Hand-over note, customer visit

The customer is a specialist maker that sells to fire brigades through dealers. They want a six-rotor firefighting drone that carries extinguishing balls to small fires which crews cannot reach, and warns people nearby. They expect to sell 100 a year.

**Load**
- Rated payload is 25 kg, balls included.
- It carries four balls, each 152 mm across and 1.3 kg, with the ball supplier's hanging eye: 6 mm thick, with a 6.5 mm hole.
- Each ball must drop alone, within half a second of the command. Loading must be safe for the crew.

**Power**
- Brigades already charge 44.4 V, 22 Ah packs, 72 x 150 x 220 mm and 4.9 kg each. The drone must use them, and packs must change without tools.
- It must hover for 8 minutes at rated payload.

**Size and mass**
- Ready to fly, with packs and four balls, it may weigh 50 kg at most, so that a crew can lift it out of a van.
- In the van it must fit a circle of 1.7 m and a height of 1.0 m. In flight it may span 3.2 m.
- The crew makes it ready by hand, in gloves, without tools.

**Use**
- It flies in wind up to 12 m/s, in rain, soot and hose spray.
- It lands on hard ground at up to 0.7 m/s with the full load.
- The pilot needs a steady picture, both ahead and straight down.
- People on the ground must hear spoken warnings, and must see the drone at night from every side.

**Service**
- Dealers do the repairs. They must be able to change a damaged propeller or a whole arm with ordinary hand tools, and without soldering.

The designer's answer:

**Weight, thrust and flying time**

1. *Design mass.* I estimate 38 kg ready to fly and allow a tenth more for aluminium plates and panels: 42 kg, 5 kg of it balls. At rated payload that is 42 - 5 + 25 = 62 kg, or 608 N, so each rotor hovers at 101 N. For wind and climb I ask 200 N of each. That thrust sizes the arms.

2. *Propellers.* Large discs save power. Blades of 908 mm on motors 940 mm from the centre leave 32 mm between neighbouring tips and span 2,788 mm. Propellers of 762 mm would need about 19% more hover power (908/762) and use up nearly all the spare flying time.

3. *Motors.* With 8 N m at 200 N, hovering takes about 4.1 N m. A direct-drive outrunner gives 5 N m lasting and 8 peak. At 0.095 N m an ampere the peak takes 84 A, within a 100 A controller. Two sealed 6001 bearings carry a 12 mm shaft; the lower one takes the thrust.

4. *Packs.* A 908 mm disc needs 806 W ideally at 101 N. At 52% overall efficiency that is 35 A a motor, or 215 A with 5 A for the electronics. Two packs in parallel give 44 Ah x 0.8 / 215 A = 9.8 minutes; one would give 4.9. They stand side by side under the frame, near the centre of mass.

**Getting 2.8 m into a van**

5. *Fold direction.* Each arm folds 412 mm from the centre. Folding down would give a smaller bundle, but with the pin 31 mm below the tube's axis, the 596 mm beyond the fold would hang only 7 mm above the ground. I fold all six sideways, clockwise, about upright pins. The blades turn inward along the arms. The bundle fits a 1.54 m circle.

6. *Fold lock.* A captive sleeve, 57 mm across, screws from the outer half onto the inner half and draws two end faces together. After about six turns it slides back. A loose pin or clip would be quicker, but would leave play in the arm. All three pieces are hard-anodised 7075. About 10 N m by hand gives an estimated 1.5 kN, which keeps the joint from tipping open up to 1.5 kN x 25 mm = 38 N m. Hover already bends the joint by 101 N x 486 mm = 49 N m, and full thrust by 97 N m. Beyond 38 N m the sleeve itself carries the load, up to 97 / 0.025 = 3.9 kN. This is the joint I trust least. Its faces must stay shut at full thrust. One edge lifts at a third of the tipping moment, so that takes up to 3 x 3.9 = 12 kN. Screwing the sleeve that tight would take 10 x 12 / 1.5 = 80 N m, so it needs a built-in hand lever that pulls it along the arm, and a catch that holds it there; both have to be worked out.

7. *Tubes.* The inner tube is 6061, 40 mm with a 2 mm wall. At its clamp it sees 200 N x 790 mm / 2,161 mm3 = 73 MPa. The outer tube is carbon with a 1.5 mm wall, about 105 g lighter than the same tube in aluminium.

8. *Roots.* Each arm sits in a milled clamp between two 3 mm aluminium plates, 50 mm apart. Full thrust puts 200 x 815 / 50 = 3.3 kN into each plate. Two 4 mm dowels a face take it at 130 MPa in shear and press the plate at 3,260 / (2 x 4 x 2.8) = 146 MPa. In 4.1 mm holes one may bear first and take up to twice that, so whether the joint can do without screw friction has to be worked out.

**Four balls, dropped singly**

9. *Layout.* A stack of four is 608 mm high and does not fit under the bay. The balls hang in a rectangle, 208 x 158 mm between centres and 203 mm above the ground. Dropping one moves the centre of mass by about 4 mm.

10. *Latch.* An electromagnet would drop its ball when power fails. Instead a 5 mm pin passes through a clevis and the ball's eye, and a spring pushes it shut. A servo crank draws it 14 mm. At the ends of the stroke the servo's rated 0.7 N m gives 31 N, against about 8 N of spring and 4 N of friction. The crank's 38.5 degrees take 0.13 s at 300 degrees a second. A button over each ball opens its latch only while the arming switch is on safe.

**Landing**

11. *Legs.* Four 7075 legs, 18 x 2 mm, splay 20 degrees to skids 660 mm apart. Each g puts 152 N on a leg and about 85 MPa at its socket, so they yield near 6 g. Legs, bridges and skids flex an estimated 8 mm per g, so a landing at 0.7 m/s brings 1 + √(1 + 0.7² / (9.81 x 0.008)) = 3.7 g. The parts that hang on the frame have still to be checked at 6 g, where the legs yield. Milled bridges join left and right legs, because the lower plate alone would bend.

**Seeing, being seen and being heard**

12. A three-axis camera hangs on rubber mounts ahead of the body and pitches from 60 degrees up to 110 down. The beacon stands above it, where the body hides it from behind, so each arm also ends in a lamp. A twin-driver horn faces forward on the canopy.

**Water and leads**

13. Each controller is bonded to a finned floor under its motor and sealed by a foam gasket. The motor base drains to both sides. Canopy and terminal covers have gaskets. The battery bay is slotted for cooling.

14. Two power leads and a signal lead run inside each arm. A loose coil in the outer tube holds 80 mm of slack, of which folding draws 55. Keyed plugs join the power leads to one distribution board and the signal leads to the flight controller. Each pack has a 250 A connector on a rear leg; unplugging both isolates everything.

**Making 100 a year**

- Plates, panels and gate: laser-cut 6061, anodised. The dowel holes are reamed in one bushed jig, within 0.08 mm, because the upper plate drops over twelve dowels at once.
- Root and pod clamps, housings, fold and hub: milled or turned. Internal corners are rounded for the cutter.
- Legs, skids, posts and rails: sawn; all but the skids are drilled, and the legs' upper ends are ground to fit their sockets.
- Shell, tees, holders and horn baffle: nylon powder, which needs no mould or draft.
- Canopy, horn, cones and lenses: injection-moulded, with draft. At 100 sets a year the moulds are hard to justify by number alone, so their cost must be set against printed or cast pieces before they are ordered.
- Bought: blades, carbon tubes, stators, magnet rings, controllers, servos, connectors, beacon and camera.

**Assembly**

1. Screw spacers, bay posts, leg bridges and root clamps to the lower plate, the clamps loosely. Lower the shell over them.
2. Build each motor, pod and fold into a whole arm, and push it into its clamp.
3. Fit board, tray and flight controller, then the upper plate. Tighten the clamps.
4. Add bay, ball rack, landing gear and nose.
5. Fit canopy and horn as one, with eight screws.
6. Fit the balanced propellers by four screws each, then packs, gate and balls.

For service, a propeller comes off whole. An arm needs the canopy off, its plugs pulled and its clamp's pinch and set screws loosened through holes in the upper plate.

**Check against the brief**

- Payload 25 kg: missed in part. Thrust is 1.97 times the weight, and 4.1 of 5 N m is used, but the rack has no mount yet for the 20 kg beyond the four balls. It needs one near the centre of mass and clear of the falling balls; its place has to be worked out. The folds are to be tested for wear and fatigue.
- Balls: fit met, with an 8 mm slot for the 6 mm eye and a 4.94 mm pin for its 6.5 mm hole. Release in 0.13 s, plus the radio's delay, is to be tested with dirt and ice. Safe loading rests on the arming switch and is to be tested too. One switch is too little beside live rotors, so the latches must also open by hand with both packs unplugged.
- Packs: voltage met, and size, with 2 mm free at each side and 9 above. Changing by hand, behind a gate with two thumb screws, relies on the pull handle drawn; the customer must say whether the brigades' packs have it, and give 15C. Each pack's leads must carry the plug that matches the drone's 250 A socket.
- Hover 8 minutes: 9.8 calculated, to be tested.
- Mass 50 kg: 38 to 42 kg estimated, to be weighed.
- Van: met, 1.54 m circle of 1.7 and 0.89 m high of 1.0. Span: met, 2.79 m of 3.2.
- Readying by hand: missed as drawn, since the sleeve needs 80 N m and a hand gives about 10. It needs the lever and catch; drawing each fold shut with up to 12 kN by them, in wet gloves, is then to be tested.
- Wind 12 m/s: to be tested.
- Rain and spray: missed. The shell is not sealed round the arms, round the satellite mast's lead or along the lower plate, whose lead holes are open too. Its 0.3 mm seam with the canopy also lets water in between the plates, because the canopy's gasket lies further in, on top of the upper plate. The packs rely on their own cases in the open bay. All these gaps in the body need rubber seals, and the bay needs covers that keep spray out; both, and the packs' cooling behind the covers, are to be tested. Soot: not shown. It can also enter the motors' open vents, so how to keep their 0.4 mm air gaps clean has to be worked out.
- Landing at 0.7 m/s: on four legs 3.7 x 85 = 315 MPa, under the 503 at which 7075-T6 yields. Touching down on one skid has to be worked out; both are to be tested.
- Picture ahead and down: the camera's range covers both; its steadiness is to be tested.
- Warnings and night visibility: to be tested at distance.
- Dealer repairs: met with hex keys, without soldering: four screws free a propeller; the canopy's eight, the horn's plug, the arm's own two plugs and two clamp screws free an arm. Arm 6 also carries the satellite mast, whose lead must be freed first.

The model that follows still lacks these changes. The fold's lever and catch, the hand-opened latches, the spray protection and the payload mount all hold up its release.

design.py (build123d, millimetres) builds the pieces and their assembly, and ends with product, the parts list, where each made piece names the folder of its shop programs. Its other words: bodies: what moves as one, the first standing still; joins: how the copies of a body hold; joints: a tree, each at 0 in the pose drawn; stops: copies that meet at the end of a range; loops: pins that close a linkage; followers: pushed along until they touch; springs: their two ends; cables: drawn only; order: each copy with the way it comes from, and how far; show: about six seconds of the product at work; carries: the load of its use; yearly: how many are made in a year; spec: the ratings, loads, sizes and flows of such a product; drives: what moves each axis; tools: tool points with their payload; balances: it walks, flies, swims or balances; tolerances: datums, sizes and fits that matter, by piece. Part 1 of 4:

FILE: design.py
"""Hexarotor firefighting drone: folding arms, four extinguishing balls, horn, beacon and camera. The nose points to -y."""

from functools import cache
from math import asin, atan2, cos, degrees, hypot, pi, radians, sin, sqrt, tan
from types import SimpleNamespace as Sizes

from build123d import *


CLEAR = {3: 3.4, 4: 4.5, 5: 5.5}  # clearance holes, ISO 273 medium
PILOT_D = 2.4  # for 2.9 thread-forming screws in nylon
LEAD_IN = 0.5

# ---- Layout. Arm 1 points to +x, and the others follow anticlockwise.
ARMS = 6
ARM_Z = 634
ROTOR_R = 940
FOLD_R = 412
ROTOR_POSE = (90, 84, 84, 90, 90, 90)

ROOT = Sizes(r=125, length=50, width=58, height=50, screw_x=17, screw_y=24, slit=1.5, pinch_z=9, pinch_head_d=7.5, pocket=(9, 16), pocket_d=8, pocket_depth=4.5)
DOWEL = Sizes(d=4, length=10, x=-9.5, depth=7.2, tight=3.98, slip=4.1, position=0.08)  # two in each face of a root clamp pass its 3.3 kN to the plate, at 150 MPa
PLATE = Sizes(t=3, upper_inset=3.5, lower_inset=7, corner=4, opening_d=133, notch=(84, 23), window=(21, 52), window_r=88.5, lead_hole=(0, -135), lead_hole_d=20,
              power_hole=(103.5, -41), power_slot=(25, 14), signal_hole=(87, 41), signal_d=10)
LOWER_Z = ARM_Z - ROOT.height / 2 - PLATE.t
UPPER_Z = ARM_Z + ROOT.height / 2
SEAM_Z = UPPER_Z + PLATE.t
BODY_CORNERS = [(46, 176), (104, 135), (129, 120), (142, 64), (167, 28)]  # one quarter of the outline at the seam
APRON = [(54, -22), (76, 0)]  # the canopy drops over nose and tail: half width, height from the seam
SHELL = Sizes(wall=2.5, crease=-22, bottom=-63, lean=4, collar_d=52, collar_r=(162, 177), beam=169.5, tube_hole=40.8, eye_d=12, eye_hole=7.4, rib=2.5, lead_y=36, lead_d=5)
CANOPY = Sizes(wall=2.5, lean=7, height=66, corner=3, draft=0.7, rib=(7.6, 9.6), boss_d=9.6, head_d=6.2, seat=3, pad=(29, 81), pad_top=46, lead_hole=(0, 94), lead_d=10, lead_top=40, insert=(5, 8), insert_hole=9.5)
ROOF = [  # distance from the middle, height of the crown, the ridge's place and height, height of the shoulder, height at the side
    (0, 44, 90, 55, 33, 7), (62, 41, 94, 48, 26, 5), (124, 31, 103, 30, 26, 14), (186, 15, 117, 10, 8, 5)]
ROOF_X = Sizes(crown=52, flank=20, ridge=5, shoulder=131, side=180)
SPACER = Sizes(d=7, places=[(41, 146), (121, 70)], thread=9)
GASKET = Sizes(t=4, squeezed=2.7, inset=(5.5, 11.5))
BOARD = Sizes(d=131, t=2.6, post=12, hole=(13, 54), hole_d=3.2, socket_r=52, pin_y=5.45, feed_r=35, sense=(34, 7))
TERMINAL = Sizes(r=56, y=9, packs={330: 12, 210: -12}, side=13, height=12, pins=5, pitch=2.54, hole=1.6, lug=(10, 22), palm=(9, 2.5))  # packs: where each pair lies, and how far it is swung toward its grommet
GUARD = Sizes(t=4, height=24, end=24, flange=(8.8, 10.5), width=20, flange_height=11.5)
BOARD_Z = LOWER_Z + PLATE.t + BOARD.post
TRAY = Sizes(width=54, length=120, t=2, spacer=28, corner=8)
TRAY_Z = BOARD_Z + BOARD.t + TRAY.spacer
CONTROLLER = Sizes(width=44, length=84, height=22, pad=3)
MODULE = Sizes(r=101, length=48, width=38, height=17, ear=29, ear_t=3, angles={"12 V converter": 30, "24 V converter": 150, "5 V converter": 210, "Radio": 330})
ANTENNA = Sizes(at=(114, -99), hole=6.5, nut=2, d=11, length=158, knuckle=16, lean=20)  # SMA bulkhead
SWITCH = Sizes(at=(-135.5, -92, SEAM_Z - 12), heading=193, hole=8.2)

# ---- Arms. Stations of the fold are measured outward from its pin.
TUBE = Sizes(d=40, socket=40.1, bonded=40.3, inner_wall=2, outer_wall=1.5, start=102, end=ROTOR_R + 24)  # socket: in slit clamps; bonded: in closed ones, for tube of 40 +-0.15
FOLD = Sizes(pin_y=-31, pin_d=6, face=42, butt_d=50.1, way_d=28, swing=90)  # butt faces
LOCK_THREAD = Sizes(d=52, pitch=2, angle=30, tip=0.8, fork_root=50.2, sleeve_root=52.3, fork_start=16, sleeve_start=17.05, turns=9)  # stub trapezoidal, with 0.16 of play for anodising and dirt
FORK = Sizes(d=47, back=-72, floor=-14, ring_d=54, ring=8, ear_r=8, ear_z=26, ear_root=-24, bevel=7, pad_y=28, pad_z=21, screw_z=17, rivets=(-59, -27), rivet_hole=3.1, slot=(-10, 10.2), heel_end=-3,
             relief_d=49.6, thread=(18, 32), well_d=12.7)
RECESS = Sizes(depth=1.2, barrel=(18, 6), pad=(10, 4), pad_z=6.5, ear=(-11.5, 18), ear_floor=-29)  # lightening pockets in the fork
TONGUE = Sizes(width=20, knuckle_r=7, neck=7.5, inner=-16.5, collar=47, d=45, floor=45, end=80, eye_d=6.1, mouth_r=2, rivet_x=57, countersink=5.9)
SLEEVE = Sizes(start=10, mouth_d=52.4, thread=(19, 33), relief=36, core=50.4, waist=46, nose=69, end=TONGUE.end, d=57, nose_d=52.5, ring_d=50, bore=45.2, flutes=20, flute_d=10, flute_depth=0.9, flute_end=57,
               rings=(16, 23, 30, 37, 44), seal_x=65, seal=(48.4, 2.6), turns=17)
DETENT = Sizes(x=13, d=8, length=9, seat=7.98, ball=6.5, stroke=1.9, notch_d=8, notch_depth=0.6, notch_end=17)  # a 30 N ball holds the sleeve with 0.55 N m; the thread's preload turns it back with 0.48 at most
FOLD_PIN = Sizes(d=5.97, head=(10, 4.5), shoulder=45, thread=(5, 9.5))  # ISO 7379 shoulder screw
FOLD_SPRING = Sizes(d=12.5, bore=6.2, t=1.4, count=3, fitted=4.5)  # three nested pairs of DIN 2093 A12.5, 5.1 high when free: 1.2 kN and 2.3 N m of friction, against 1.7 from a folded arm tilted 10 degrees
LOOM = Sizes(d=14, span=(-34, 130), bung=(36.8, 8))  # the sheath round an arm's leads at the fold

# ---- Pods. Heights are measured from the arm's axis.
POD = Sizes(x=(-87, 41), width=58, corner=4, base=23, rim=23.2, top=47, wall=1.6, seat=27.4, inner_wall=4, roof=43, screws=(20, -28), screw_y=22.5, boss_d=20.5, shaft_well=(12, 42), shaft_boss=(17, 40), ribs=14, rib_pitch=6.5, rib_angle=28, rib=(2, 0.5))
HATCH = Sizes(x=(-86, -57), width=52, z=(47.8, 60), ceiling=58, window_x=(-82, -61), window_width=31, screws=(-71.5, 20.3), seat=56.5, head_d=6.2, bevel=1.5)  # the cover over the motor's terminals
POD_CLAMP = Sizes(x=(-50, 43), d=46, neck=30, ear=(14, 4), ear_width=58, keel=14, keel_z=-34, keel_x=(-36, 26), keel_cut=-24, slit=1.5, pinch_x=(18, -5, -28), pinch_z=-28, access_d=8, lens_x=35, set_x=5, sight_x=-13, way=(31, 12, 22))
PHASES = Sizes(d=4, y=(-9.3, 0, 9.3), z=52, screw_x=-75, seat=49.5, block_x=(-80, -68), barrier=(1, 56), lug=(8, 1), barrel=(5, 13))  # terminals
PHASE_SEAL = Sizes(squeeze=0.2, block_squeeze=0.8, width=26, top=56, face=-56)
POD_FLOOR = Sizes(t=3, play=0.2, fin=(1.5, 3), fin_y=(17.5, 23), fin_runs=[(-80, -39), (-17, 9)], gasket=2, eye_d=8.5, land_x=(5, 9), land_width=4)
LENS = Sizes(d=46, spigot=(29, 39.9), wall=1.6, height=25, tab=(20, -35, 12), board_d=31, board_x=45, flutes=12)
MOTOR = Sizes(d=106, band=(56, 80), rim=89, top=93, crown_d=44, ceiling=86.5, skirt_d=98, ring_bore=101.6, spigot=3, vents=18, vent=10, foot_pcd=45, hub_pcd=31, shaft_d=12, hub_d=16.5)
BASE = Sizes(foot_d=60, thread=9.2, disc=(96, 50.5, 53), seat=(60, 77), shoulder=(63, 57), trough=(36, 56, 59), notch=(26, -32), well=(6, 24, 54), drain=(2.5, 55.2), tower=82, land_d=24, seal=(52, 1.5), groove=(2, 1.15))
STATOR = Sizes(d=96, stack=(57, 77), yoke_d=68, slots=36, poles=42, gap=0.4)
BEARING = Sizes(bore=12, d=28, width=8, inner_d=17.1, ball=4.8, z=(49, 74), spacer_d=15.5, flange=(23.6, 3))  # 6001, sealed on both sides
WAVE_SPRING = Sizes(d=27.5, bore=23, t=0.4, waves=3, fitted=2, drawn=2.2)  # 3 high when free: 60 N on the floating upper bearing
HUB = Sizes(pivot=36, width=30, plate=7, gap=10.6, cap=8, block=(38, 6), step=(14, 2), waist=31, pilot_d=18, pilot=3, washer=(24, 0.5), recess=(20.5, 1))
BLADE_BUSH = Sizes(d=10, tight=10.03, running=9.97, flange=(13.5, 1.4), counterbore=(14, 1.5), spigot=3.5, thread=9.5)  # seated in plate and cap, it takes a blade's 3.5 kN at 70 MPa
DISC_SPRING = Sizes(d=20, bore=10.2, t=0.5, count=2, fitted=1.6)  # two DIN 2093 C20 in series, 2.3 high when free and 1 when flat: 165 to 255 N over the stack's +-0.3, and 0.8 N m of friction
HUB_Z = MOTOR.top + HUB.plate
BLADE = Sizes(root_d=28, root_t=9, neck=7, bore=10.1, draft=1, edge=0.9, camber=0.035)  # carbon laminate: 70 MPa at the eye at full thrust
BLADE_ROWS = [  # radius; reach of the leading and the trailing edge; their heights; thickness
    (50, 12.5, 12.5, 0, 0, 8.2), (72, 15, 22, 1, -2, 8.2), (100, 18.5, 33, 4, -7.5, 8), (130, 22, 40.5, 6.5, -12.5, 7.6), (160, 24, 44, 7, -15, 7.2),
    (190, 23.5, 41, 6, -13.5, 6.6), (220, 22.5, 37.5, 4.5, -11.5, 6), (255, 21.5, 33.5, 3.5, -9.5, 5.4), (290, 20, 30, 2.5, -8, 4.8), (325, 19, 27, 1.5, -7, 4.2),
    (360, 17.5, 24, 1, -6.5, 3.7), (400, 16, 20.5, 0, -5.5, 3.1), (432, 13, 16, -0.5, -4.5, 2.5), (454, 8, 8, -1, -3, 1.8)]
MAST = Sizes(r=245, d=14, wall=1, foot=26, top=101, ring_d=52, ring=16, socket=(20, 38), ear_z=-30, puck_d=66, puck=(95, 115), gland=(14, -22), ties=(39, 78))

# ---- Landing gear. Stations are measured up the leg from the skid's axis.
SKID = Sizes(d=20, wall=1.5, length=516, x=330, z=16)
LEG = Sizes(d=18, wall=2, y=65, splay=20, start=12, end=614, rungs=(159, 464), plug=508, spigot=(17.9, 38))
LEG_TOP = (LOWER_Z - SKID.z) / cos(radians(LEG.splay))
SOCKET = Sizes(d=25, bore=18, mouth=578, head=612, width=26, bolt=594)
BRIDGE = Sizes(width=12, depth=22, screws=(107, 7), windows=(-62, 0, 62), window=(52, 10))  # joins a left and a right socket
RUNG = Sizes(eye_d=24, eye=24, bore=18.1, width=16, height=18, slit=4, slit_end=36, screw_y=48, windows=(-20, 0, 20), window=(17, 6), lean=25)
TEE = Sizes(d=27, length=40, stem_d=25, stem=38, play=0.2, ear=(17.5, 24), ear_d=11, ear_t=12, slit=2)
FOOT = Sizes(d=32, length=62, neck_d=25, depth=54, grooves=(14, 26), bore=19.4)
HOLDER = Sizes(ring_d=25, ring=20, wall=2.5, plug=(16, 40), halves=(-22, 8, 30), screw_y=-8, x=23, length=30, contact_z=9)

# ---- Battery bay and ball rack
BAY = Sizes(post=(81, 108), bar=10, floor_z=421, floor_t=3, panel_t=1.5, panel_gap=8, side_screws=(22, 160), end_screws=(32, 150), slot=6, pitch=20, lead_z=62, pad=4, mat=1, window=(48, 80), window_y=52)
BAY_Z = BAY.floor_z + BAY.floor_t
BAY_X, BAY_Y = (p + BAY.bar / 2 for p in BAY.post)
BAY_HEIGHT = LOWER_Z - BAY_Z
BATTERY = Sizes(width=72, length=220, height=150, x=37, handle=(60, 28, 16), handle_t=2, handle_z=120)  # 2 free at each side and 9 above, for tolerance and swelling
STRIP = Sizes(width=12, height=10, length=140)  # its round, slippery crown lies 1 into the packs' tops
GATE = Sizes(tab_x=50, tab=16, slot=(16.6, 2.6), play=0.2, sill=6, lift=3.5, screw_z=135, window=(64, 26), insert=(6, 8), screw=(10, 4.5, 2.8))  # screw: length, and its neck's length and diameter
LOAD_BUTTON = Sizes(z=9, length=9)  # one over each ball
RAIL = Sizes(x=81, width=12, height=8, length=200, upper=92, lower=48)
BALL = Sizes(d=152, x=104, y=79, z=280, band=(9, 0.8), cap_d=24, seat=72, stud=18, cap=85, eye_d=14, eye_hole=6.5, eye_t=6)
LATCH = Sizes(z=375, top=35, flange=4, width=12, clevis=10, clevis_y=9, slot=8, slot_top=2, below=-6, guide=(39, 47), posts=((21, 28.7), (69.3, 77)), post_y=(13, 21), bore=5, screws=(0, 43))
SADDLE = Sizes(length=14.6, top=7.2, corner=2)  # a pocket in the clevis: an eye pushed home lies within 0.6 of the pin's axis
KEYWAY = Sizes(y=(-LATCH.clevis_y, -4.5), end=71, top=6, width=3.1, spare=0.5)  # a slotted cheek in which the dowel keeps the pin from rolling
LATCH_PIN = Sizes(d=4.94, tip=-9.5, clip=11, tail=(47, 57), tail_d=8, dowel=52, dowel_hole=2.98, travel=14)
CRANK = Sizes(x=59, r=20, y=(5, 9), hub_d=13, tip_d=9, slot=3.2, teeth=25, spline=(5.4, 5.9))  # 25-tooth servo spline
CRANK_SWING = degrees(atan2(LATCH_PIN.travel / 2, CRANK.r))
SERVO = Sizes(x=49, length=40, width=20, y=(13, 51), flange=(54, 2.5), holes=(24, 5))  # standard case, holes 48 x 10
SPRING = Sizes(wire=0.6, d=7, coils=12, free=36, fitted=27.3)

# ---- Nose
NOSE = Sizes(y=-260, spacer=35, spacer_d=10, spacers=[(26, -128), (26, -158)], t=3, d=150, width=76, back=-120, thread=10)
NOSE_Z = LOWER_Z - NOSE.spacer
BEACON = Sizes(d=162, base=8, drum=(138, 25), lens_d=(146, 138), shoulder=66, top=81, wall=2, pcd=120, flats=116, lamp_z=45, lamps=8)
GIMBAL = Sizes(z=476, ball_d=80, cheek=36, yoke=46, mount=26, damper=(12, 14), plate=2.5, motor_d=42, back=50, screw_pcd=52)

# ---- Horn. Heights are measured from its axis.
HORN = Sizes(z=816, wall=2.5, lip=3, cone_x=34.5, screws=(12, 32), boss_d=7, boss=14, lug=(44, 46, -76), bolt=(13, -68))
HORN_ROWS = [(42, 150, 82), (8, 154, 86), (-26, 160, 90), (-58, 174, 98), (-86, 196, 112), (-109, 223, 128), (-128, 250, 145)]  # y, width, height
BAFFLE = Sizes(y=(42, 47), size=(155, 87), cup=(62, 57, 16), floor=3, pipe=(24, 18), tip=-107.5, screw_r=20, post_z=21)
CONE = Sizes(base=(62, 6), tip=(38, -110), wall=2, rib=(1.2, 3.4, 3.5), ring=(24, 2))
COVER = Sizes(end=68, size=(138, 70), lead=(14, -19))
HORN_FOOT = Sizes(width=56, length=154, t=9, screws=(18, 71), corner=4)
HORN_FOOT_Z = SEAM_Z + CANOPY.pad_top
BRACKET = Sizes(t=2, radius=2, length=46, height=38, screws=(14, 13))
LUG_TUBE = Sizes(d=8, wall=1.5, length=HORN.lug[0], seat=8.1)  # bonded through both walls, it keeps the bolts from crushing the hollow lug
HORN_PLUG = Sizes(y=(114, 144), width=16, height=15, ear=13, inlet=136)

# ======================================================================== Features

CUT = Mode.SUBTRACT
ACROSS = {"X": Plane.YZ, "Y": Plane.XZ, "Z": Plane.XY}


def both(half):
    return (-half, half)


def four(x, y):
    return [(x, y), (-x, y), (-x, -y), (x, -y)]


def polar(r, angle):
    return (r * cos(radians(angle)), r * sin(radians(angle)))


def circle_of(pcd, count=4, first=45):
    return [polar(pcd / 2, first + 360 * k / count) for k in range(count)]


def block(x, y, z, mode=Mode.ADD):
    """A box between two limits on each axis."""
    with Locations((min(x), min(y), min(z))):
        Box(abs(x[1] - x[0]), abs(y[1] - y[0]), abs(z[1] - z[0]), align=Align.MIN, mode=mode)


def rod(d, axis, span, at=((0, 0),), mode=Mode.ADD):
    """Cylinders along an axis; at lists their other two coordinates, in the order x, y, z."""
    n, middle = "XYZ".index(axis), sum(span) / 2
    with Locations(*[(*p[:n], middle, *p[n:]) for p in at]):
        Cylinder(d / 2, abs(span[1] - span[0]), rotation=[(0, 90, 0), (90, 0, 0), (0, 0, 0)][n], mode=mode)


def hole(d, axis, span, at=((0, 0),)):
    rod(d, axis, span, at, CUT)


def turned(profile, axis="Z", mode=Mode.ADD):
    """Revolves a closed profile of (diameter, station) about an axis."""
    with BuildSketch(Plane.XZ if axis == "Z" else Plane.XY) as half:
        Polygon(*[(s, d / 2) if axis == "X" else (d / 2, s) for d, s in profile], align=None)
    revolve(half.sketch.faces(), getattr(Axis, axis), mode=mode)


def prism(corners, axis, span, mode=Mode.ADD):
    """Extrudes a polygon along an axis."""
    way = getattr(Axis, axis).direction
    with BuildSketch(ACROSS[axis].offset(-span[0] if axis == "Y" else span[0])) as outline:
        Polygon(*corners, align=None)
    extrude(outline.sketch, span[1] - span[0], dir=way, mode=mode)


def slab(x, y, z, corner, mode=Mode.ADD):
    """A box with round upright corners."""
    with BuildSketch(Plane.XY.offset(z[0])) as outline:
        with Locations((sum(x) / 2, sum(y) / 2)):
            RectangleRounded(x[1] - x[0], y[1] - y[0], corner)
    extrude(outline.sketch, z[1] - z[0], mode=mode)


def cones(start, end, axis, at=((0, 0),), mode=Mode.ADD):
    """Drafted posts or holes between two (diameter, station), placed as by rod."""
    (d0, s0), (d1, s1) = sorted((start, end), key=lambda p: p[1])
    n = "XYZ".index(axis)
    with Locations(*[(*p[:n], (s0 + s1) / 2, *p[n:]) for p in at]):
        Cone(d0 / 2, d1 / 2, s1 - s0, rotation=[(0, 90, 0), (-90, 0, 0), (0, 0, 0)][n], mode=mode)


def tapered(axis, *stations, corner=0.0, mode=Mode.ADD):
    """A drafted box through (station, limits, limits); the limits lie on the other two axes, in the order x, y, z."""
    faces = []
    for station, u, v in stations:
        with BuildSketch(ACROSS[axis].offset(-station if axis == "Y" else station)) as outline:
            with Locations((sum(u) / 2, sum(v) / 2)):
                size = abs(u[1] - u[0]), abs(v[1] - v[0])
                RectangleRounded(*size, corner) if corner else Rectangle(*size)
        faces.append(outline.sketch.face())
    loft(faces, ruled=True, mode=mode)


def hexagon(flats):
    return circle_of(flats / cos(pi / 6), 6, 0)


def ring(d, bore, length, axis="Z"):
    with BuildPart() as part:
        rod(d, axis, (0, length))
        hole(bore, axis, (0, length))
    return part.part


# ======================================================================== Centre body

ARM_ANGLES = [360 * k // ARMS for k in range(ARMS)]
SPACER_PLACES = [p for quarter in SPACER.places for p in four(*quarter)]
ROOT_SCREWS = [tuple(Vector(ROOT.r + x, y).rotate(Axis.Z, a))[:2] for a in ARM_ANGLES for x, y in four(ROOT.screw_x, ROOT.screw_y)]
ROOT_DOWELS = [tuple(Vector(ROOT.r + DOWEL.x, y).rotate(Axis.Z, a))[:2] for a in ARM_ANGLES for y in both(ROOT.screw_y)]
SIGNAL_HOLES = [(x, PLATE.signal_hole[1]) for x in both(PLATE.signal_hole[0])]
TERMINAL_PLACES = [Rot(0, 0, a) * Pos(TERMINAL.r, y) * Rot(0, 0, swing) for a, swing in TERMINAL.packs.items() for y in both(TERMINAL.y)]
LEG_TOP_X = SKID.x - LEG_TOP * sin(radians(LEG.splay))
BRIDGE_SCREWS = [(x, row + y) for row in both(LEG.y) for x, y in four(*BRIDGE.screws)]
NOSE_SPACERS = [(s * x, y) for x, y in NOSE.spacers for s in (1, -1)]
MODULE_SCREWS = [polar(MODULE.r + x, a) for a in MODULE.angles.values() for x in both(MODULE.ear)] + [(x, HORN_PLUG.y[0] + 6) for x in both(HORN_PLUG.ear)]


def body_outline(inset=0.0, z=0.0):
    """The body's faceted outline, set in by so much, at a height."""
    right = [(x, -y) for x, y in BODY_CORNERS] + BODY_CORNERS[::-1]
    corners = [Vector(p) for p in right + [(-x, -y) for x, y in right]]
    moved = []
    for before, here, after in zip(corners[-1:] + corners, corners, corners[1:] + corners[:1]):
        a, b = ((q - p).normalized().rotate(Axis.Z, 90) for p, q in ((before, here), (here, after)))
        moved.append(here + (a + b) * (inset / (1 + a.dot(b))) + Vector(0, 0, z))
    return Face(Wire.make_polygon(moved))


def make_lower_plate():
    with BuildPart() as part:
        with BuildSketch() as outline:
            add(body_outline(PLATE.lower_inset))
            fillet(outline.vertices(), PLATE.corner)
            with Locations(*[(x, PLATE.power_hole[1]) for x in both(PLATE.power_hole[0])]):
                SlotOverall(*PLATE.power_slot, mode=CUT)
        extrude(amount=PLATE.t)
        through = (0, PLATE.t)
        hole(CLEAR[4], "Z", through, ROOT_SCREWS + BRIDGE_SCREWS + NOSE_SPACERS + four(*BAY.post))
        hole(DOWEL.slip, "Z", through, ROOT_DOWELS)
        hole(3, "Z", through, four(*BOARD.hole))
        hole(PLATE.signal_d, "Z", through, SIGNAL_HOLES)
        hole(PLATE.lead_hole_d, "Z", through, [PLATE.lead_hole])
        hole(ANTENNA.hole, "Z", through, [(x, ANTENNA.at[1]) for x in both(ANTENNA.at[0])])
        with Locations(*[Pos(x, y) * Rot(180, 0, 0) for x, y in SPACER_PLACES]):
            CounterSinkHole(CLEAR[3] / 2, 3.36, PLATE.t, 90)  # ISO 10642 M3
    return part.part


def make_upper_plate():
    with BuildPart() as part:
        with BuildSketch() as outline:
            add(body_outline(PLATE.upper_inset))
            fillet(outline.vertices(), PLATE.corner)
            Circle(PLATE.opening_d / 2, mode=CUT)
            with PolarLocations(PLATE.notch[0] / 2, ARMS):
                RectangleRounded(*PLATE.notch, 2, mode=CUT)
            with PolarLocations(PLATE.window_r, ARMS):  # finger and thumb reach each arm's plug
                RectangleRounded(*PLATE.window, 6, mode=CUT)
        extrude(amount=PLATE.t)
        through = (0, PLATE.t)
        hole(CLEAR[4], "Z", through, ROOT_SCREWS)
        hole(CLEAR[3], "Z", through, SPACER_PLACES)
        with PolarLocations(ROOT.r, ARMS):  # an arm's pinch and set screws are reached through these
            hole(ROOT.pinch_head_d + 0.5, "Z", through, [(0, ROOT.screw_y), (0, 0)])
        hole(3, "Z", through, MODULE_SCREWS)
        hole(DOWEL.slip, "Z", through, ROOT_DOWELS)
        hole(PLATE.lead_hole_d, "Z", through, [PLATE.lead_hole])
    return part.part


def make_root_clamp():
    end, side, top = ROOT.length / 2, ROOT.width / 2, ROOT.height / 2
    mouth = TUBE.socket + 2 * LEAD_IN
    with BuildPart() as part:
        Box(ROOT.length, ROOT.width, ROOT.height)
        turned([(0, -end), (mouth, -end), (TUBE.socket, LEAD_IN - end), (TUBE.socket, end - LEAD_IN), (mouth, end), (0, end)], "X", CUT)
        block(both(end), (0, side), both(ROOT.slit / 2), CUT)
        for s in (1, -1):
            hole(4, "Z", (s * top, s * (top - 9)), four(ROOT.screw_x, ROOT.screw_y))
            hole(DOWEL.tight, "Z", (s * top, s * (top - DOWEL.depth - 1)), [(DOWEL.x, y) for y in both(ROOT.screw_y)])
        pinch = [(0, ROOT.screw_y)]
        hole(ROOT.pinch_head_d, "Z", (ROOT.pinch_z, top), pinch)
        hole(CLEAR[4], "Z", (0, top), pinch)
        hole(4, "Z", (-13, 0), pinch)
        hole(5, "Z", (0, top))  # the set screw that clocks the arm
        hole(ROOT.pocket_d, "Z", (-top, ROOT.pocket_depth - top), [(ROOT.pocket[0], y) for y in both(ROOT.pocket[1])])  # room for a bay post's screw
    return part.part


def pillar(d, length, thread, depth):
    with BuildPart() as part:
        rod(d, "Z", (0, length))
        chamfer(part.edges().filter_by(GeomType.CIRCLE), LEAD_IN)
        hole(thread, "Z", (0, depth))
        hole(thread, "Z", (length - depth, length))
    return part.part


def make_frame_spacer():
    return pillar(SPACER.d, ROOT.height, 3, SPACER.thread)


def make_nose_spacer():
    return pillar(NOSE.spacer_d, NOSE.spacer, 4, NOSE.thread)


def seam_outline(drop, far):
    """The seam between canopy and shell as seen from ahead, closed above or below."""
    (low_x, low_z), (high_x, high_z) = APRON
    half = [(low_x, low_z - drop), (high_x, high_z - drop), (ROOF_X.side, high_z - drop), (ROOF_X.side, far)]
    return half + [(-x, z) for x, z in half[::-1]]


def make_side_shell():
    """Its origin lies at the seam."""
    arm_z, top, foot = ARM_Z - SEAM_Z, UPPER_Z - SEAM_Z, LOWER_Z + PLATE.t - SEAM_Z
    with BuildPart() as part:
        for inset, mode in ((0, Mode.ADD), (SHELL.wall, CUT)):
            loft([body_outline(inset + SHELL.lean, SHELL.bottom), body_outline(inset, SHELL.crease), body_outline(inset, 0)], ruled=True, mode=mode)
        for x, y in SPACER_PLACES:  # eyes round the spacers, trapped between the plates
            along_y = abs(y) > abs(x)
            start, wall = (y, BODY_CORNERS[0][1] - 1) if along_y else (x, BODY_CORNERS[3][0] - 3)
            s = 1 if start > 0 else -1
            lean = SHELL.lean * (foot - SHELL.crease) / (SHELL.bottom - SHELL.crease)
            web = [(start, foot), (s * (wall - lean), foot), (s * (wall - 0.5), SHELL.crease - 3), (start, SHELL.crease - 3)]
            prism(web, "X" if along_y else "Y", [(x if along_y else y) + h for h in both(SHELL.rib / 2)])
        for a in ARM_ANGLES:
            with Locations(Rot(0, 0, a)):
                rod(SHELL.collar_d, "X", SHELL.collar_r if a % 180 else (SHELL.collar_r[0], SHELL.beam), [(0, arm_z)])
                hole(SHELL.tube_hole, "X", (ROOT.r, SHELL.collar_r[1]), [(0, arm_z)])
        prism(seam_outline(0.3, 10), "Y", both(200), CUT)
        extrude(body_outline(SHELL.wall + 0.2, top - 0.5), 2 * PLATE.t, dir=(0, 0, 1), mode=CUT)
        extrude(body_outline(PLATE.lower_inset - 0.4, foot), 2 * PLATE.t, dir=(0, 0, -1), mode=CUT)
        rod(SHELL.eye_d, "Z", (foot, top), SPACER_PLACES)
        hole(SHELL.eye_hole, "Z", (foot, top), SPACER_PLACES)
        with Locations(Rot(0, 0, ARM_ANGLES[-1])):
            hole(SHELL.lead_d, "X", (150, 180), [(SHELL.lead_y, arm_z)])
        with Locations(Pos(SWITCH.at) * Pos(0, 0, -SEAM_Z) * Rot(0, 0, SWITCH.heading)):
            hole(SWITCH.hole, "X", both(5))
    return part.part


def roof(drop):
    """All that lies under the canopy's top: an arched crown between two ridges, and shoulders that fall away."""
    sections = []
    for y, crown, ridge_x, ridge, shoulder, side in [(-r[0], *r[1:]) for r in ROOF[:0:-1]] + ROOF:
        half = [(ROOF_X.crown, crown), (ridge_x - ROOF_X.flank, min(crown, ridge) - 1), (ridge_x - ROOF_X.ridge, ridge), (ridge_x, ridge), (ROOF_X.shoulder, shoulder), (ROOF_X.side, side), (ROOF_X.side, -40)]
        sections.append(Wire.make_polygon([(x, y, z - drop) for x, z in half + [(-x, z) for x, z in half[::-1]]]))
    return Solid.make_loft(sections)


def canopy_body(inset):
    low = APRON[0][1] - 2 - inset
    slope = CANOPY.lean / CANOPY.height
    with BuildPart() as part:
        loft([body_outline(inset + slope * low, low), body_outline(inset + CANOPY.lean, CANOPY.height)], ruled=True)
        add(roof(inset * 1.1), mode=Mode.INTERSECT)
    return part.part


def make_canopy():
    """Its origin lies at the seam."""
    c, horn_posts = CANOPY, four(*HORN_FOOT.screws)
    with BuildPart() as inside:  # sealing rib and screw wells
        for inset, lean, mode in ((c.rib[0], -c.draft, Mode.ADD), (c.rib[1], c.draft, CUT)):
            loft([body_outline(inset, GASKET.squeezed), body_outline(inset + lean, c.height)], ruled=True, mode=mode)
        cones((c.boss_d, 0), (c.boss_d + 2 * c.draft, c.height), "Z", SPACER_PLACES)
        add(canopy_body(c.wall / 2), mode=Mode.INTERSECT)
    with BuildPart() as part:
        add(canopy_body(0))
        walls = part.faces().filter_by(lambda f: abs(f.normal_at().Z) < 0.3)
        fillet([e for e in part.edges() if e in walls.edges() and e.center().Z > APRON[0][1]], c.corner)
        for wall, mode in ((0, Mode.ADD), (c.wall, CUT)):  # raised seats for the horn and its grommet
            tapered("Z", *[(z, *[both(half - wall + grow) for half in c.pad]) for z, grow in ((30, 1), (c.pad_top - wall, 0))], corner=6 - wall, mode=mode)
            cones((2 * (c.lead_d - wall) + 1, 30), (2 * (c.lead_d - wall), c.lead_top - 1.2 * wall), "Z", [c.lead_hole], mode)
        add(canopy_body(c.wall), mode=CUT)
        prism(seam_outline(0, -40), "Y", both(200), CUT)
        add(inside.part)
        cones((c.boss_d - 1, 0), (c.boss_d, c.pad_top - 1), "Z", horn_posts)  # they stand on the upper plate and bear the horn's weight
        cones((CLEAR[4] + 1, 0), (CLEAR[4], c.pad_top - c.insert_hole - 2), "Z", horn_posts, CUT)
        hole(c.insert[0], "Z", (c.pad_top - c.insert_hole, c.pad_top), horn_posts)  # M4 heat-set inserts
        cones((c.head_d, c.seat), (c.head_d + 2 * c.draft, c.height), "Z", SPACER_PLACES, CUT)
        hole(CLEAR[3], "Z", (0, c.seat), SPACER_PLACES)
        hole(c.lead_d, "Z", (0, c.height), [c.lead_hole])
    return part.part


def make_canopy_gasket():
    with BuildPart() as part:
        with BuildSketch():
            add(body_outline(GASKET.inset[0]))
            add(body_outline(GASKET.inset[1]), mode=CUT)
        extrude(amount=GASKET.t)
    return part.part


def make_distribution_board():
    with BuildPart() as part:
        rod(BOARD.d, "Z", (0, BOARD.t))
        through = (0, BOARD.t)
        hole(BOARD.hole_d, "Z", through, four(*BOARD.hole))
        with PolarLocations(BOARD.socket_r, ARMS):
            hole(3.8, "Z", through, [(0, y) for y in both(BOARD.pin_y)])  # XT90
        with Locations(*TERMINAL_PLACES):
            with GridLocations(TERMINAL.pitch, TERMINAL.pitch, TERMINAL.pins, TERMINAL.pins):
                hole(TERMINAL.hole, "Z", through)
        with Locations(*[Rot(0, 0, a) for name, a in MODULE.angles.items() if "converter" in name]):
            hole(1.8, "Z", through, [(BOARD.feed_r + x, 0) for x in both(2.5)])  # XT30
    return part.part


def make_terminal_guard():
    """A wall between a pack's two poles. It keeps their lugs from turning, and they hold it down."""
    g = GUARD
    with BuildPart() as part:
        block((-g.flange[1], g.end), both(g.t / 2), (0, g.height))
        for s in (1, -1):
            block([s * x for x in g.flange], both(g.width / 2), (0, g.flange_height))
    return part.part


def make_controller_tray():
    with BuildPart() as part:
        slab(both(TRAY.width / 2), both(TRAY.length / 2), (0, TRAY.t), TRAY.corner)
        hole(CLEAR[3], "Z", (0, TRAY.t), four(*BOARD.hole))
    return part.part


def make_controller_pad():
    with BuildPart() as part:
        slab(both(CONTROLLER.width / 2 - 2), both(CONTROLLER.length / 2 - 2), (0, CONTROLLER.pad), 4)
    return part.part


# ======================================================================== Arms

INNER_LENGTH = FOLD_R + FORK.floor - TUBE.start
OUTER_LENGTH = TUBE.end - FOLD_R - TONGUE.floor


def make_inner_tube():
    with BuildPart() as part:
        add(ring(TUBE.d, TUBE.d - 2 * TUBE.inner_wall, INNER_LENGTH, "X"))
        for axis in "YZ":
            hole(FORK.rivet_hole, axis, both(TUBE.d), [(FOLD_R + x - TUBE.start, 0) for x in FORK.rivets])
        hole(5.1, "Z", (0, TUBE.d), [(ROOT.r - TUBE.start, 0)])
    return part.part


def make_outer_tube():
    with BuildPart() as part:
        add(ring(TUBE.d, TUBE.d - 2 * TUBE.outer_wall, OUTER_LENGTH, "X"))
        hole(FORK.rivet_hole, "Y", both(TUBE.d), [(TONGUE.rivet_x - TONGUE.floor, 0)])
        hole(4.1, "Y", both(TUBE.d), [(ROTOR_R + POD_CLAMP.set_x - FOLD_R - TONGUE.floor, 0)])
    return part.part


def make_lead_bung():
    """Squeezed in the inner tube, it grips the sheathed leads and passes their pull to the fork's floor."""
    d, t = LOOM.bung
    return ring(d, LOOM.d, t)


def fork_bore():
    return [(TUBE.bonded + 2 * LEAD_IN, FORK.back), (TUBE.bonded, FORK.back + LEAD_IN), (TUBE.bonded, FORK.floor), (FOLD.way_d, FORK.floor)]


def fork_nose():
    start, end = FORK.thread
    return [(FOLD.butt_d - 2 * LEAD_IN, FOLD.face), (FOLD.butt_d, FOLD.face - LEAD_IN), (FOLD.butt_d, end), (LOCK_THREAD.d, end - 1), (LOCK_THREAD.d, start), (FORK.relief_d, start), (FORK.relief_d, FORK.ring)]


def lock_groove(root_d, open_d):
    """One right-handed turn of the thread's groove, about z."""
    t = LOCK_THREAD
    mouth = t.tip / 2 + abs(open_d - root_d) / 2 * tan(radians(t.angle / 2))
    with BuildPart() as turn:
        with BuildLine():
            Helix(t.pitch, t.pitch, root_d / 2)
        with BuildSketch(Plane.XZ):
            Polygon((root_d / 2, -t.tip / 2), (open_d / 2, -mouth), (open_d / 2, mouth), (root_d / 2, t.tip / 2), align=None)
        sweep(is_frenet=True)
    return turn.part


def lock_thread(root_d, open_d, start):
    """Cuts it along x; the groove begins on the +y side."""
    groove = lock_groove(root_d, open_d)
    for k in range(LOCK_THREAD.turns):
        with Locations(Plane.YZ.offset(start + k * LOCK_THREAD.pitch)):
            add(groove, mode=CUT)


PIN_SEAT = FORK.ear_z - FOLD_PIN.shoulder
DETENT_FLOOR = FORK.relief_d / 2 - DETENT.length
DETENT_NOTCHES = circle_of(SLEEVE.mouth_d + 2 * DETENT.notch_depth - DETENT.notch_d, SLEEVE.flutes, 0)


def make_fold_fork():
    """The fold's inner half: a riveted barrel, two ears, and a nose threaded for the sleeve."""
    outer = FOLD.pin_y - FORK.ear_r
    with BuildPart() as part:
        turned([(0, FORK.back), (FORK.d - 2, FORK.back), (FORK.d, FORK.back + 1), (FORK.d, 0), (FORK.ring_d, 0), (FORK.ring_d, FORK.ring), *fork_nose()[::-1], (0, FOLD.face)], "X")
        lock_thread(LOCK_THREAD.fork_root, SLEEVE.mouth_d, LOCK_THREAD.fork_start)
        ears = [(outer, FORK.ear_z), (FORK.ear_root, FORK.ear_z), (0, FORK.d / 2 - 0.2)]
        prism(ears + [(y, -z) for y, z in ears[::-1]], "X", (FORK.floor, FORK.ring))
        pad = [(FORK.ear_root, FORK.ear_z), (0, FORK.ring_d / 2 + 0.2), (8, FORK.ring_d / 2 - 0.5), (FORK.pad_y, FORK.pad_z)]
        prism(pad + [(y, -z) for y, z in pad[::-1]], "X", (0, FORK.ring))
        uprights = part.edges().filter_by(Axis.Z).group_by(Axis.Y)[0].sort_by(Axis.X)
        fillet(uprights[-1], FORK.ear_r)
        chamfer(part.edges().filter_by(Axis.Z).group_by(Axis.Y)[0].sort_by(Axis.X)[0], FORK.bevel)
        turned([(0, FORK.back), *fork_bore(), (FOLD.way_d, FOLD.face - 1), (FOLD.way_d + 2, FOLD.face), (0, FOLD.face)], "X", CUT)
        block((FORK.floor, FOLD.face), (outer, FOLD.pin_y + TONGUE.knuckle_r), FORK.slot, CUT)  # its floor stops the tongue's heel
        block((FORK.heel_end, FOLD.face), (outer, 0), FORK.slot, CUT)
        for d, floor in ((FORK.well_d, FORK.slot[1]), (FOLD.pin_d, PIN_SEAT), (FOLD_PIN.thread[0], -FORK.ear_z)):
            hole(d, "Z", (floor, FORK.ear_z), [(0, FOLD.pin_y)])
        hole(DETENT.seat, "Y", (DETENT_FLOOR, FORK.pad_y), [(DETENT.x, 0)])
        for axis in "YZ":
            hole(FORK.rivet_hole, axis, both(FORK.d), [(x, 0) for x in FORK.rivets])
        hole(3, "Y", (FORK.pad_y - 8, FORK.pad_y), [(FORK.ring / 2, z) for z in both(FORK.screw_z)])
        for s in (1, -1):
            with BuildSketch(Plane.XY.offset(s * FORK.d / 2)) as on_barrel:
                with Locations((sum(FORK.rivets) / 2, 0)):
                    SlotOverall(*RECESS.barrel)
            extrude(on_barrel.sketch, -s * RECESS.depth, mode=CUT)
        with BuildSketch(Plane.XZ.offset(-FORK.pad_y)) as on_pad:
            with Locations(*[(FORK.ring / 2, z) for z in both(RECESS.pad_z)]):
                SlotOverall(*RECESS.pad, rotation=90)
        extrude(on_pad.sketch, RECESS.depth, mode=CUT)
        with BuildSketch(Plane.XZ.offset(-RECESS.ear_floor)) as on_ears:
            for z in both(RECESS.ear[1]):
                SlotCenterPoint((FORK.floor, z), (RECESS.ear[0], z), RECESS.barrel[1])
        extrude(on_ears.sketch, RECESS.ear_floor - outer, mode=CUT)
    return part.part


def tongue_bore():
    return [(TUBE.bonded + 2 * LEAD_IN, TONGUE.end), (TUBE.bonded, TONGUE.end - LEAD_IN), (TUBE.bonded, TONGUE.floor), (FOLD.way_d, TONGUE.floor)]


def on_cone(d):
    """A point of the 45 degree seat between sleeve and collar."""
    return (d, TONGUE.collar + (FOLD.butt_d - d) / 2)


def tongue_barrel():
    t = TONGUE
    return [(t.d - 1.2, t.end), (t.d, t.end - 1.5), on_cone(t.d), on_cone(FOLD.butt_d)]


def make_fold_tongue():
    """The fold's outer half: a bonded barrel, a coned collar that the sleeve draws on, and a tongue that passes under the sleeve to the pin."""
    r, inner = TONGUE.knuckle_r, TONGUE.inner
    with BuildPart() as part:
        rod(FOLD.butt_d, "X", (TONGUE.neck, FOLD.face))
        block((TONGUE.neck, FOLD.face), (FOLD.pin_y, inner), both(TONGUE.width / 2), Mode.INTERSECT)
        turned([*tongue_barrel(), (FOLD.butt_d, FOLD.face), (FOLD.way_d, FOLD.face), *tongue_bore()[::-1]], "X")
        way = part.edges().filter_by(GeomType.CIRCLE).group_by(SortBy.RADIUS)[0]
        fillet(way.sort_by(Axis.X)[0], TONGUE.mouth_r)  # the sheath slides over it
        with BuildSketch():
            with Locations((0, FOLD.pin_y)):
                Circle(r)
                Rectangle(r, r, align=Align.MAX)  # the heel
                Polygon(polar(r, -30), (TONGUE.neck, 0.7), (TONGUE.neck, inner - FOLD.pin_y), (TONGUE.neck - 1, inner - FOLD.pin_y), polar(r, 135), align=None)
                Circle(TONGUE.eye_d / 2, mode=CUT)  # loose enough for the butt faces to close flat
        extrude(amount=TONGUE.width / 2, both=True)
        with Locations(*[Pos(TONGUE.rivet_x, s * TONGUE.d / 2) * Rot(-90 * s, 0, 0) for s in (1, -1)]):
            CounterSinkHole(FORK.rivet_hole / 2, TONGUE.countersink / 2, 5, 90)
    return part.part


def sleeve_outside():
    s = SLEEVE
    return [(s.ring_d - 2, s.end), (s.ring_d, s.end - 1), (s.ring_d, s.nose), (s.nose_d, s.nose), (s.d, s.waist), (s.d, s.start + LEAD_IN), (s.d - 2 * LEAD_IN, s.start)]


def sleeve_mouth():
    s = SLEEVE
    return [(s.mouth_d + 2 * LEAD_IN, s.start), (s.mouth_d, s.start + LEAD_IN), (s.mouth_d, s.thread[0]), (s.core, s.thread[0] + 1)]


def make_lock_sleeve():
    """A union nut. Screwed onto the fork with 10 N m, it draws the butt faces together with 1.5 kN, 2 mm short of the fork's ring."""
    s = SLEEVE
    seal_d, seal_w = s.seal
    with BuildPart() as part:
        turned([*sleeve_outside(), *sleeve_mouth(), (s.core, s.thread[1]), (s.mouth_d, s.thread[1]), (s.mouth_d, s.relief), (s.core, s.relief), on_cone(s.core), on_cone(s.bore), (s.bore, s.end)], "X")
        lock_thread(LOCK_THREAD.sleeve_root, FOLD.butt_d, LOCK_THREAD.sleeve_start)
        hole(DETENT.notch_d, "X", (s.start, DETENT.notch_end), DETENT_NOTCHES)
        hole(seal_d, "X", (s.seal_x - seal_w / 2, s.seal_x + seal_w / 2))  # O-ring 45 x 2
        for x in s.rings:
            turned([(s.d - 1, x), (s.d - 1, x + 1), (s.d + 1, x + 1), (s.d + 1, x)], "X", CUT)
        hole(s.flute_d, "X", (s.start, s.flute_end), circle_of(s.d + s.flute_d - 2 * s.flute_depth, s.flutes, 9))
    return part.part


def solid_of(profile, axis="Z"):
    with BuildPart() as part:
        turned([(0, profile[0][1]), *profile, (0, profile[-1][1])], axis)
    return part.part


def bush(d, bore, length):
    with BuildPart() as part:
        rod(d, "Z", (0, length))
        chamfer(part.edges().filter_by(GeomType.CIRCLE), 0.3)
        hole(bore, "Z", (0, length))
    return part.part


def make_fold_bush():
    """Slides in the upper ear; the springs press it on the tongue, and the tongue on the lower ear."""
    return bush(FORK.well_d - 0.06, FOLD.pin_d, FORK.ear_z - FOLD_SPRING.fitted - TONGUE.width / 2)


def make_mast_clamp():
    socket_d, socket_top = MAST.socket
    with BuildPart() as part:
        prism(circle_of(MAST.ring_d + 2, 8, 22.5), "X", both(MAST.ring / 2))
        rod(socket_d, "Z", (0, socket_top))
        block(both(MAST.ring / 2), both(6), (MAST.ear_z - 5, 0))
        hole(TUBE.socket, "X", both(socket_d))
        hole(MAST.d + 0.2, "Z", (MAST.foot, socket_top))
        block(both(MAST.ring), both(0.75), (MAST.ear_z - 5, 0), CUT)
        hole(CLEAR[3], "Y", both(6), [(0, MAST.ear_z)])
    return part.part


def make_mast():
    return ring(MAST.d, MAST.d - 2 * MAST.wall, MAST.top - MAST.foot)


# ======================================================================== Pods and rotors

POD_SCREWS = [(x, y) for x in POD.screws for y in both(POD.screw_y)]
HATCH_SCREWS = [(HATCH.screws[0], y) for y in both(HATCH.screws[1])]


def pod_slab(inset, z, mode=Mode.ADD):
    slab((POD.x[0] + inset, POD.x[1] - inset), both(POD.width / 2 - inset), z, POD.corner if inset == 0 else 3.5, mode)


def pod_room(z):
    """The room in the housing, between its four screw bosses."""
    with BuildSketch(Plane.XY.offset(z)) as room:
        with Locations((sum(POD.x) / 2, 0)):
            Rectangle(POD.x[1] - POD.x[0] - 2 * POD.inner_wall, POD.width - 2 * POD.inner_wall)
        with Locations(*[(x, y) for x in POD.screws for y in both(POD.width / 2)]):
            Circle(POD.boss_d / 2, mode=CUT)
        fillet(room.vertices(), 4.5)
    return room.sketch


def lead_way(z, grow=0.0, mode=CUT):
    x, length, width = POD_CLAMP.way
    slab([x + h for h in both(length / 2 + grow)], both(width / 2 + grow), z, 4.5 + grow, mode)


def hatch_window(z):
    slab(HATCH.window_x, both(HATCH.window_width / 2), z, 4.5, CUT)


def make_phase_seal():
    """The terminal cover's gasket, with a block that closes round the three motor leads."""
    s, sheet = PHASE_SEAL, (POD.top, HATCH.z[0] + PHASE_SEAL.squeeze)
    wall = (HATCH.window_x[1], s.face)
    with BuildPart() as part:
        slab(HATCH.x, both(HATCH.width / 2), sheet, POD.corner)
        hatch_window(sheet)
        hole(CLEAR[3], "Z", sheet, HATCH_SCREWS)
        block(wall, both(s.width / 2 + s.squeeze), (POD.top, s.top + s.block_squeeze))
        hole(PHASES.d, "X", wall, [(y, PHASES.z) for y in PHASES.y])
    return part.part


def make_terminal_cover():
    h = HATCH
    with BuildPart() as part:
        slab(h.x, both(h.width / 2), h.z, POD.corner)
        chamfer(part.edges().group_by(Axis.Z)[-1], h.bevel)
        hatch_window((h.z[0], h.ceiling))
        block((h.screws[0], h.x[1]), both(PHASE_SEAL.width / 2), (h.z[0], PHASE_SEAL.top), CUT)
        hole(CLEAR[3], "Z", h.z, HATCH_SCREWS)
        hole(h.head_d, "Z", (h.seat, h.z[1]), HATCH_SCREWS)
    return part.part


def pod_clamp_section():
    c = POD_CLAMP
    with BuildSketch(Plane.YZ) as section:
        Circle(c.d / 2)
        Rectangle(c.neck, POD.base, align=(Align.CENTER, Align.MIN))
        Rectangle(c.keel, -c.keel_z, align=(Align.CENTER, Align.MAX))
        with Locations((0, POD.base)):
            Rectangle(c.ear_width, c.ear[1], align=(Align.CENTER, Align.MAX))
        fillet([v for v in section.vertices() if c.keel_z < v.Y < -c.keel], 1)
    return section.sketch


def make_pod_clamp():
    c = POD_CLAMP
    ear_length, ear_t = c.ear
    with BuildPart() as part:
        extrude(Pos(c.x[0], 0, 0) * pod_clamp_section(), c.x[1] - c.x[0], dir=(1, 0, 0))
        ends = [c.x[0] - 10, *[x + h for x in sorted(POD.screws) for h in both(ear_length / 2)], c.x[1] + 10]
        for span in zip(ends[::2], ends[1::2]):  # the flange is cut back to four ears
            for y in ((c.neck / 2 + 1, c.ear_width), (-c.ear_width, -c.neck / 2 - 1)):
                slab(span, y, (POD.base - ear_t - 1, POD.base), 4.5, CUT)
        for span in ((c.x[0], c.keel_x[0]), (c.keel_x[1], c.x[1])):
            block(span, both(c.keel), (c.keel_z, c.keel_cut), CUT)
        turned([(0, c.x[0]), (TUBE.socket + 2 * LEAD_IN, c.x[0]), (TUBE.socket, c.x[0] + LEAD_IN), (TUBE.socket, c.x[1]), (0, c.x[1])], "X", CUT)
        block(c.x, both(c.slit / 2), (c.keel_z, 0), CUT)
        hole(c.access_d, "Z", (c.keel_z, POD.base - ear_t), POD_SCREWS)
        hole(CLEAR[4], "Z", (0, POD.base), POD_SCREWS)
        pinch = [(x, c.pinch_z) for x in c.pinch_x]
        hole(CLEAR[4], "Y", (0, c.keel / 2), pinch)
        hole(4, "Y", (-c.keel / 2, 0), pinch)
        hole(4, "Y", both(c.d), [(c.set_x, 0)])
        hole(3, "Y", both(c.d), [(c.lens_x, 0)])
        hole(3.2, "Y", both(c.d), [(c.sight_x, 0)])
        lead_way((10, POD.base))
    return part.part


def make_pod_floor():
    fin_t, fin_height = POD_FLOOR.fin
    through = (POD.base, POD.base + POD_FLOOR.t)
    with BuildPart() as part:
        pod_slab(POD.wall + POD_FLOOR.play, through)
        for run in POD_FLOOR.fin_runs:
            for y in (s * y for y in POD_FLOOR.fin_y for s in (1, -1)):
                block(run, (y - fin_t / 2, y + fin_t / 2), (POD.base - fin_height, POD.base))
        with Locations(*POD_SCREWS):  # each boss of the housing is clamped on two lands, which set the gasket's squeeze
            for s in (1, -1):
                block([s * x for x in POD_FLOOR.land_x], both(POD_FLOOR.land_width / 2), (through[1], POD.seat))
        hole(CLEAR[4], "Z", through, POD_SCREWS)
        lead_way(through)
    return part.part

def make_pod_gasket():
    through = (0, POD_FLOOR.gasket)
    with BuildPart() as part:  # closed-cell EPDM foam, soft enough to stay squeezed at the floor's overhanging inboard end
        pod_slab(POD.wall + POD_FLOOR.play, through)
        pod_slab(POD.inner_wall, through, CUT)
        rod(POD_FLOOR.eye_d, "Z", through, POD_SCREWS)
        hole(CLEAR[4], "Z", through, POD_SCREWS)
    return part.part


def pod_grooves():
    """The slanted cooling grooves on the housing's sides, end to end, as (x, z)."""
    low, high = POD.seat + 1.4, POD.top - 3
    run = (high - low) / tan(radians(POD.rib_angle))
    first = (sum(POD.x) - run - (POD.ribs - 1) * POD.rib_pitch) / 2
    return [((first + k * POD.rib_pitch, low), (first + k * POD.rib_pitch + run, high)) for k in range(POD.ribs)]


def make_pod_housing():
    groove_width, groove_depth = POD.rib
    with BuildPart() as part:
        pod_slab(0, (POD.rim, POD.top))
        pod_slab(POD.wall, (POD.rim, POD.seat), CUT)
        extrude(pod_room(POD.seat), POD.roof - POD.seat, mode=CUT)
        rod(POD.shaft_boss[0], "Z", (POD.shaft_boss[1], POD.roof))
        hole(POD.shaft_well[0], "Z", (POD.shaft_well[1], POD.top))  # blind, for the head of the shaft's screw
        through = (POD.roof, POD.top)
        hole(4, "Z", (POD.seat, POD.seat + 10), POD_SCREWS)
        hole(CLEAR[4], "Z", through, MOTOR_SCREWS)
        hole(3, "Z", through, HATCH_SCREWS)
        hatch_window(through)
        for s in (1, -1):
            with BuildSketch(Plane.XZ.offset(s * POD.width / 2)):
                for a, b in pod_grooves():
                    SlotCenterPoint(((a[0] + b[0]) / 2, (a[1] + b[1]) / 2), b, groove_width)
            extrude(amount=-s * groove_depth, mode=CUT)
    return part.part


def make_pod_lens(drilled=True):
    face, (start, spigot_d), (tab_width, tab_z, tab_t), wall = POD_CLAMP.x[1], LENS.spigot, LENS.tab, LENS.wall
    r, shoulder, bore, way = LENS.d / 2, POD_CLAMP.x[1] + 10, spigot_d - 2 * wall, POD_CLAMP.way[2] / 2
    with BuildPart() as tab_core:
        tapered("X", (face, both(tab_width / 2 - 2), (tab_z + 2, 0)), (face + tab_t - 3, both(tab_width / 2 - 2.5), (tab_z + 4, 0)))
        cones((spigot_d + 1, face), (spigot_d + 2, face + tab_t), "X", mode=CUT)
    with BuildPart() as part:
        tapered("X", (face, both(tab_width / 2), (tab_z, 0)), (face + tab_t - 4, both(tab_width / 2 - 0.3), (tab_z + 0.3, 0)), (face + tab_t, both(tab_width / 2 - 0.6), (tab_z + 5, 0)))
        with BuildSketch():
            with BuildLine():
                Polyline((face + LENS.height, 0), (start, 0), (start, spigot_d / 2 - 0.3), (face, spigot_d / 2), (face, r), (face + 2, r - 0.7), (shoulder, r - 1.2))
                TangentArc((face + LENS.height, 0), (shoulder, r - 1.2), tangent=(0, 1))
            make_face()
        revolve(axis=Axis.X)
        add(tab_core.part, mode=CUT)
        turned([(0, start), (bore + 0.3, start), (bore - 0.3, shoulder - 1), (bore - 9, shoulder + 7), (12, shoulder + 11.5), (0, shoulder + 12)], "X", CUT)
        for s in (1, -1):  # ribs that seat the lamp board
            ribs = [(LENS.board_x, both(0.7), (s * 13.5, s * 19)), (shoulder, both(0.85), (s * 13.3, s * 19)), (shoulder + 8, both(1), (s * 13.1, s * 15))]
            tapered("X", *ribs)
            tapered("X", *[(x, v, u) for x, u, v in ribs])
        flutes = [p for p in circle_of(LENS.d - 1, LENS.flutes, 15) if p[1] > -r + 4]
        cones((2.6, face + 3), (3.4, face + LENS.height), "X", flutes, CUT)  # they spread the light
        prism([(start, -way - 0.5), (face - 4, -way), (face - 4, way), (start, way + 0.5)], "Z", (0, r), CUT)  # way for the leads
        if drilled:
            hole(3.1, "Y", both(r), [(POD_CLAMP.lens_x, 0)])
    return part.part


def make_lamp_board():
    return solid_of([(LENS.board_d, 0), (LENS.board_d, 1.6)])


MOTOR_SCREWS = four(*polar(MOTOR.foot_pcd / 2, 42))
DRAIN_WELLS = [(0, y) for y in both(BASE.well[1])]


def base_outside():
    (disc_d, disc_low, disc_top), (seat_d, seat_top), (shoulder_d, shoulder) = BASE.disc, BASE.seat, BASE.shoulder
    return [(BASE.trough[0] - 1, BASE.tower), (BASE.trough[0], BASE.tower - LEAD_IN), (BASE.trough[0], seat_top), (seat_d - 1.05, seat_top), (seat_d - 0.05, seat_top - LEAD_IN), (seat_d - 0.05, shoulder),
            (shoulder_d, shoulder), (shoulder_d, disc_top), (disc_d, disc_top), (disc_d, disc_low), (BASE.foot_d, disc_low), (BASE.foot_d, POD.top)]


def base_bore():
    low, high, mouth = BEARING.z[0] + BEARING.width, BEARING.z[1] - WAVE_SPRING.fitted, BEARING.d + 2 * LEAD_IN
    fixed, floating = BEARING.d - 0.018, BEARING.d + 0.01  # N7 and H7
    return [(mouth, POD.top), (fixed, POD.top + LEAD_IN), (fixed, low), (BASE.land_d, low), (BASE.land_d, high), (floating, high), (floating, BASE.tower - LEAD_IN), (mouth, BASE.tower)]


def make_motor_base():
    (inner, outer, floor), (width, depth), middle = BASE.trough, BASE.groove, sum(BASE.seal)
    with BuildPart() as part:
        turned(base_outside() + base_bore())
        turned([(inner, floor), (outer, floor), (outer, BASE.seat[1]), (inner, BASE.seat[1])], mode=CUT)
        turned([(middle - width, POD.top), (middle + width, POD.top), (middle + width, POD.top + depth), (middle - width, POD.top + depth)], mode=CUT)  # O-ring 52 x 1.5
        hole(4, "Z", (POD.top, POD.top + BASE.thread), MOTOR_SCREWS)
        slab((-BASE.disc[0], BASE.notch[1]), both(BASE.notch[0] / 2), BASE.disc[1:], 4.5, CUT)  # way for the phase leads
        hole(BASE.well[0], "Z", (BASE.well[2], floor), DRAIN_WELLS)
        for _, y in DRAIN_WELLS:  # they empty the trough under the stator
            hole(BASE.drain[0], "Y", (y, 1.5 * y), [(0, BASE.drain[1])])
    return part.part


def bell_underside():
    m = MOTOR
    low = m.band[1] - m.spigot
    return [(m.d, m.band[1]), (m.ring_bore - 0.06, m.band[1]), (m.ring_bore - 0.06, low), (m.skirt_d, low), (m.skirt_d, m.ceiling), (m.hub_d, m.ceiling), (m.hub_d, BASE.tower)]


def make_motor_bell():
    m = MOTOR
    with BuildPart() as part:
        turned([(m.shaft_d, m.top - LEAD_IN), (m.shaft_d + 2 * LEAD_IN, m.top), (m.crown_d, m.top), (m.d - 2, m.rim), (m.d, m.rim - 1), *bell_underside(), (m.shaft_d, BASE.tower)])
        with PolarLocations(0, m.vents):
            block((m.skirt_d / 2 - 2, m.d), both(m.vent / 2), (m.band[0], m.ceiling - 0.5), CUT)
        hole(4, "Z", (m.ceiling, m.top), circle_of(m.hub_pcd))
    return part.part


def shaft_profile():
    head_d, top, end, d = HUB.pilot_d - 0.04, MOTOR.top + HUB.pilot, BEARING.z[0] + 0.3, MOTOR.shaft_d + 0.005  # k5
    return [(head_d - 1, top), (head_d, top - LEAD_IN), (head_d, MOTOR.top), (d + 0.04, MOTOR.top), (d + 0.04, BASE.tower + 1), (d, BASE.tower + LEAD_IN), (d, end + LEAD_IN), (d - 1, end)]


def make_motor_shaft():
    end = shaft_profile()[-1][1]
    with BuildPart() as part:
        add(solid_of(shaft_profile()))
        hole(5, "Z", (end, end + 11))
    return part.part


SPACER_LENGTH = BEARING.z[1] - BEARING.z[0] - BEARING.width


def spacer_half():
    """From the bore round one end to the flange."""
    bore, (flange_d, flange) = BEARING.bore + 0.2, BEARING.flange
    return [(bore, LEAD_IN), (bore + 2 * LEAD_IN, 0), (BEARING.spacer_d, 0), (BEARING.spacer_d, (SPACER_LENGTH - flange) / 2), (flange_d, (SPACER_LENGTH - flange) / 2)]


def make_bearing_spacer():
    """Its flange keeps it within 0.2 of the axis until the shaft comes."""
    with BuildPart() as part:
        turned(spacer_half() + [(d, SPACER_LENGTH - z) for d, z in spacer_half()[::-1]])
    return part.part


PIVOTS = [(HUB.pivot, 0), (-HUB.pivot, 0)]


def make_hub_plate():
    with BuildPart() as part:
        with BuildSketch():
            SlotCenterToCenter(2 * HUB.pivot, HUB.width)
        extrude(amount=HUB.plate)
        through = (0, HUB.plate)
        hole(HUB.pilot_d, "Z", through)
        hole(CLEAR[4], "Z", through, circle_of(MOTOR.hub_pcd))
        hole(BLADE_BUSH.d, "Z", through, PIVOTS)
        hole(BLADE_BUSH.counterbore[0], "Z", (0, BLADE_BUSH.counterbore[1]), PIVOTS)
    return part.part


def make_hub_cap():
    (block_length, drop), (step_width, step) = HUB.block, HUB.step
    with BuildPart() as part:
        with BuildSketch():
            SlotCenterToCenter(2 * HUB.pivot, HUB.width)
        extrude(amount=HUB.cap - step)
        chamfer(part.edges().group_by(Axis.Z)[-1], 1.5)
        with BuildSketch():
            SlotCenterToCenter(2 * HUB.pivot, step_width)
        extrude(amount=HUB.cap)
        block(both(block_length / 2), both(HUB.width / 2), (-drop, 0))  # the blades fold against it
        for y in ((step_width / 2, HUB.width), (-HUB.width, -step_width / 2)):  # the hub's four screws pass the waist
            slab(both(HUB.waist / 2), y, (-drop, HUB.cap), 4.5, CUT)
        hole(HUB.recess[0], "Z", (0, HUB.recess[1]), PIVOTS)
        hole(BLADE_BUSH.d, "Z", (0, BLADE_BUSH.spigot), PIVOTS)
        hole(CLEAR[5], "Z", (0, HUB.cap), PIVOTS)
    return part.part


def blade_bush_profile():
    """Heights are measured from the hub plate's underside."""
    b, (flange_d, flange), seat = BLADE_BUSH, BLADE_BUSH.flange, BLADE_BUSH.counterbore[1]
    top = HUB.plate + HUB.gap + b.spigot
    return [(b.running - 0.6, top), (b.running, top - 0.3), (b.running, HUB.plate), (b.tight, HUB.plate - LEAD_IN), (b.tight, seat), (flange_d, seat), (flange_d, seat - flange)]


def make_blade_bush():
    top = blade_bush_profile()[0][1]
    with BuildPart() as part:
        add(solid_of(blade_bush_profile()))
        hole(5, "Z", (top - BLADE_BUSH.thread, top))
    return part.part
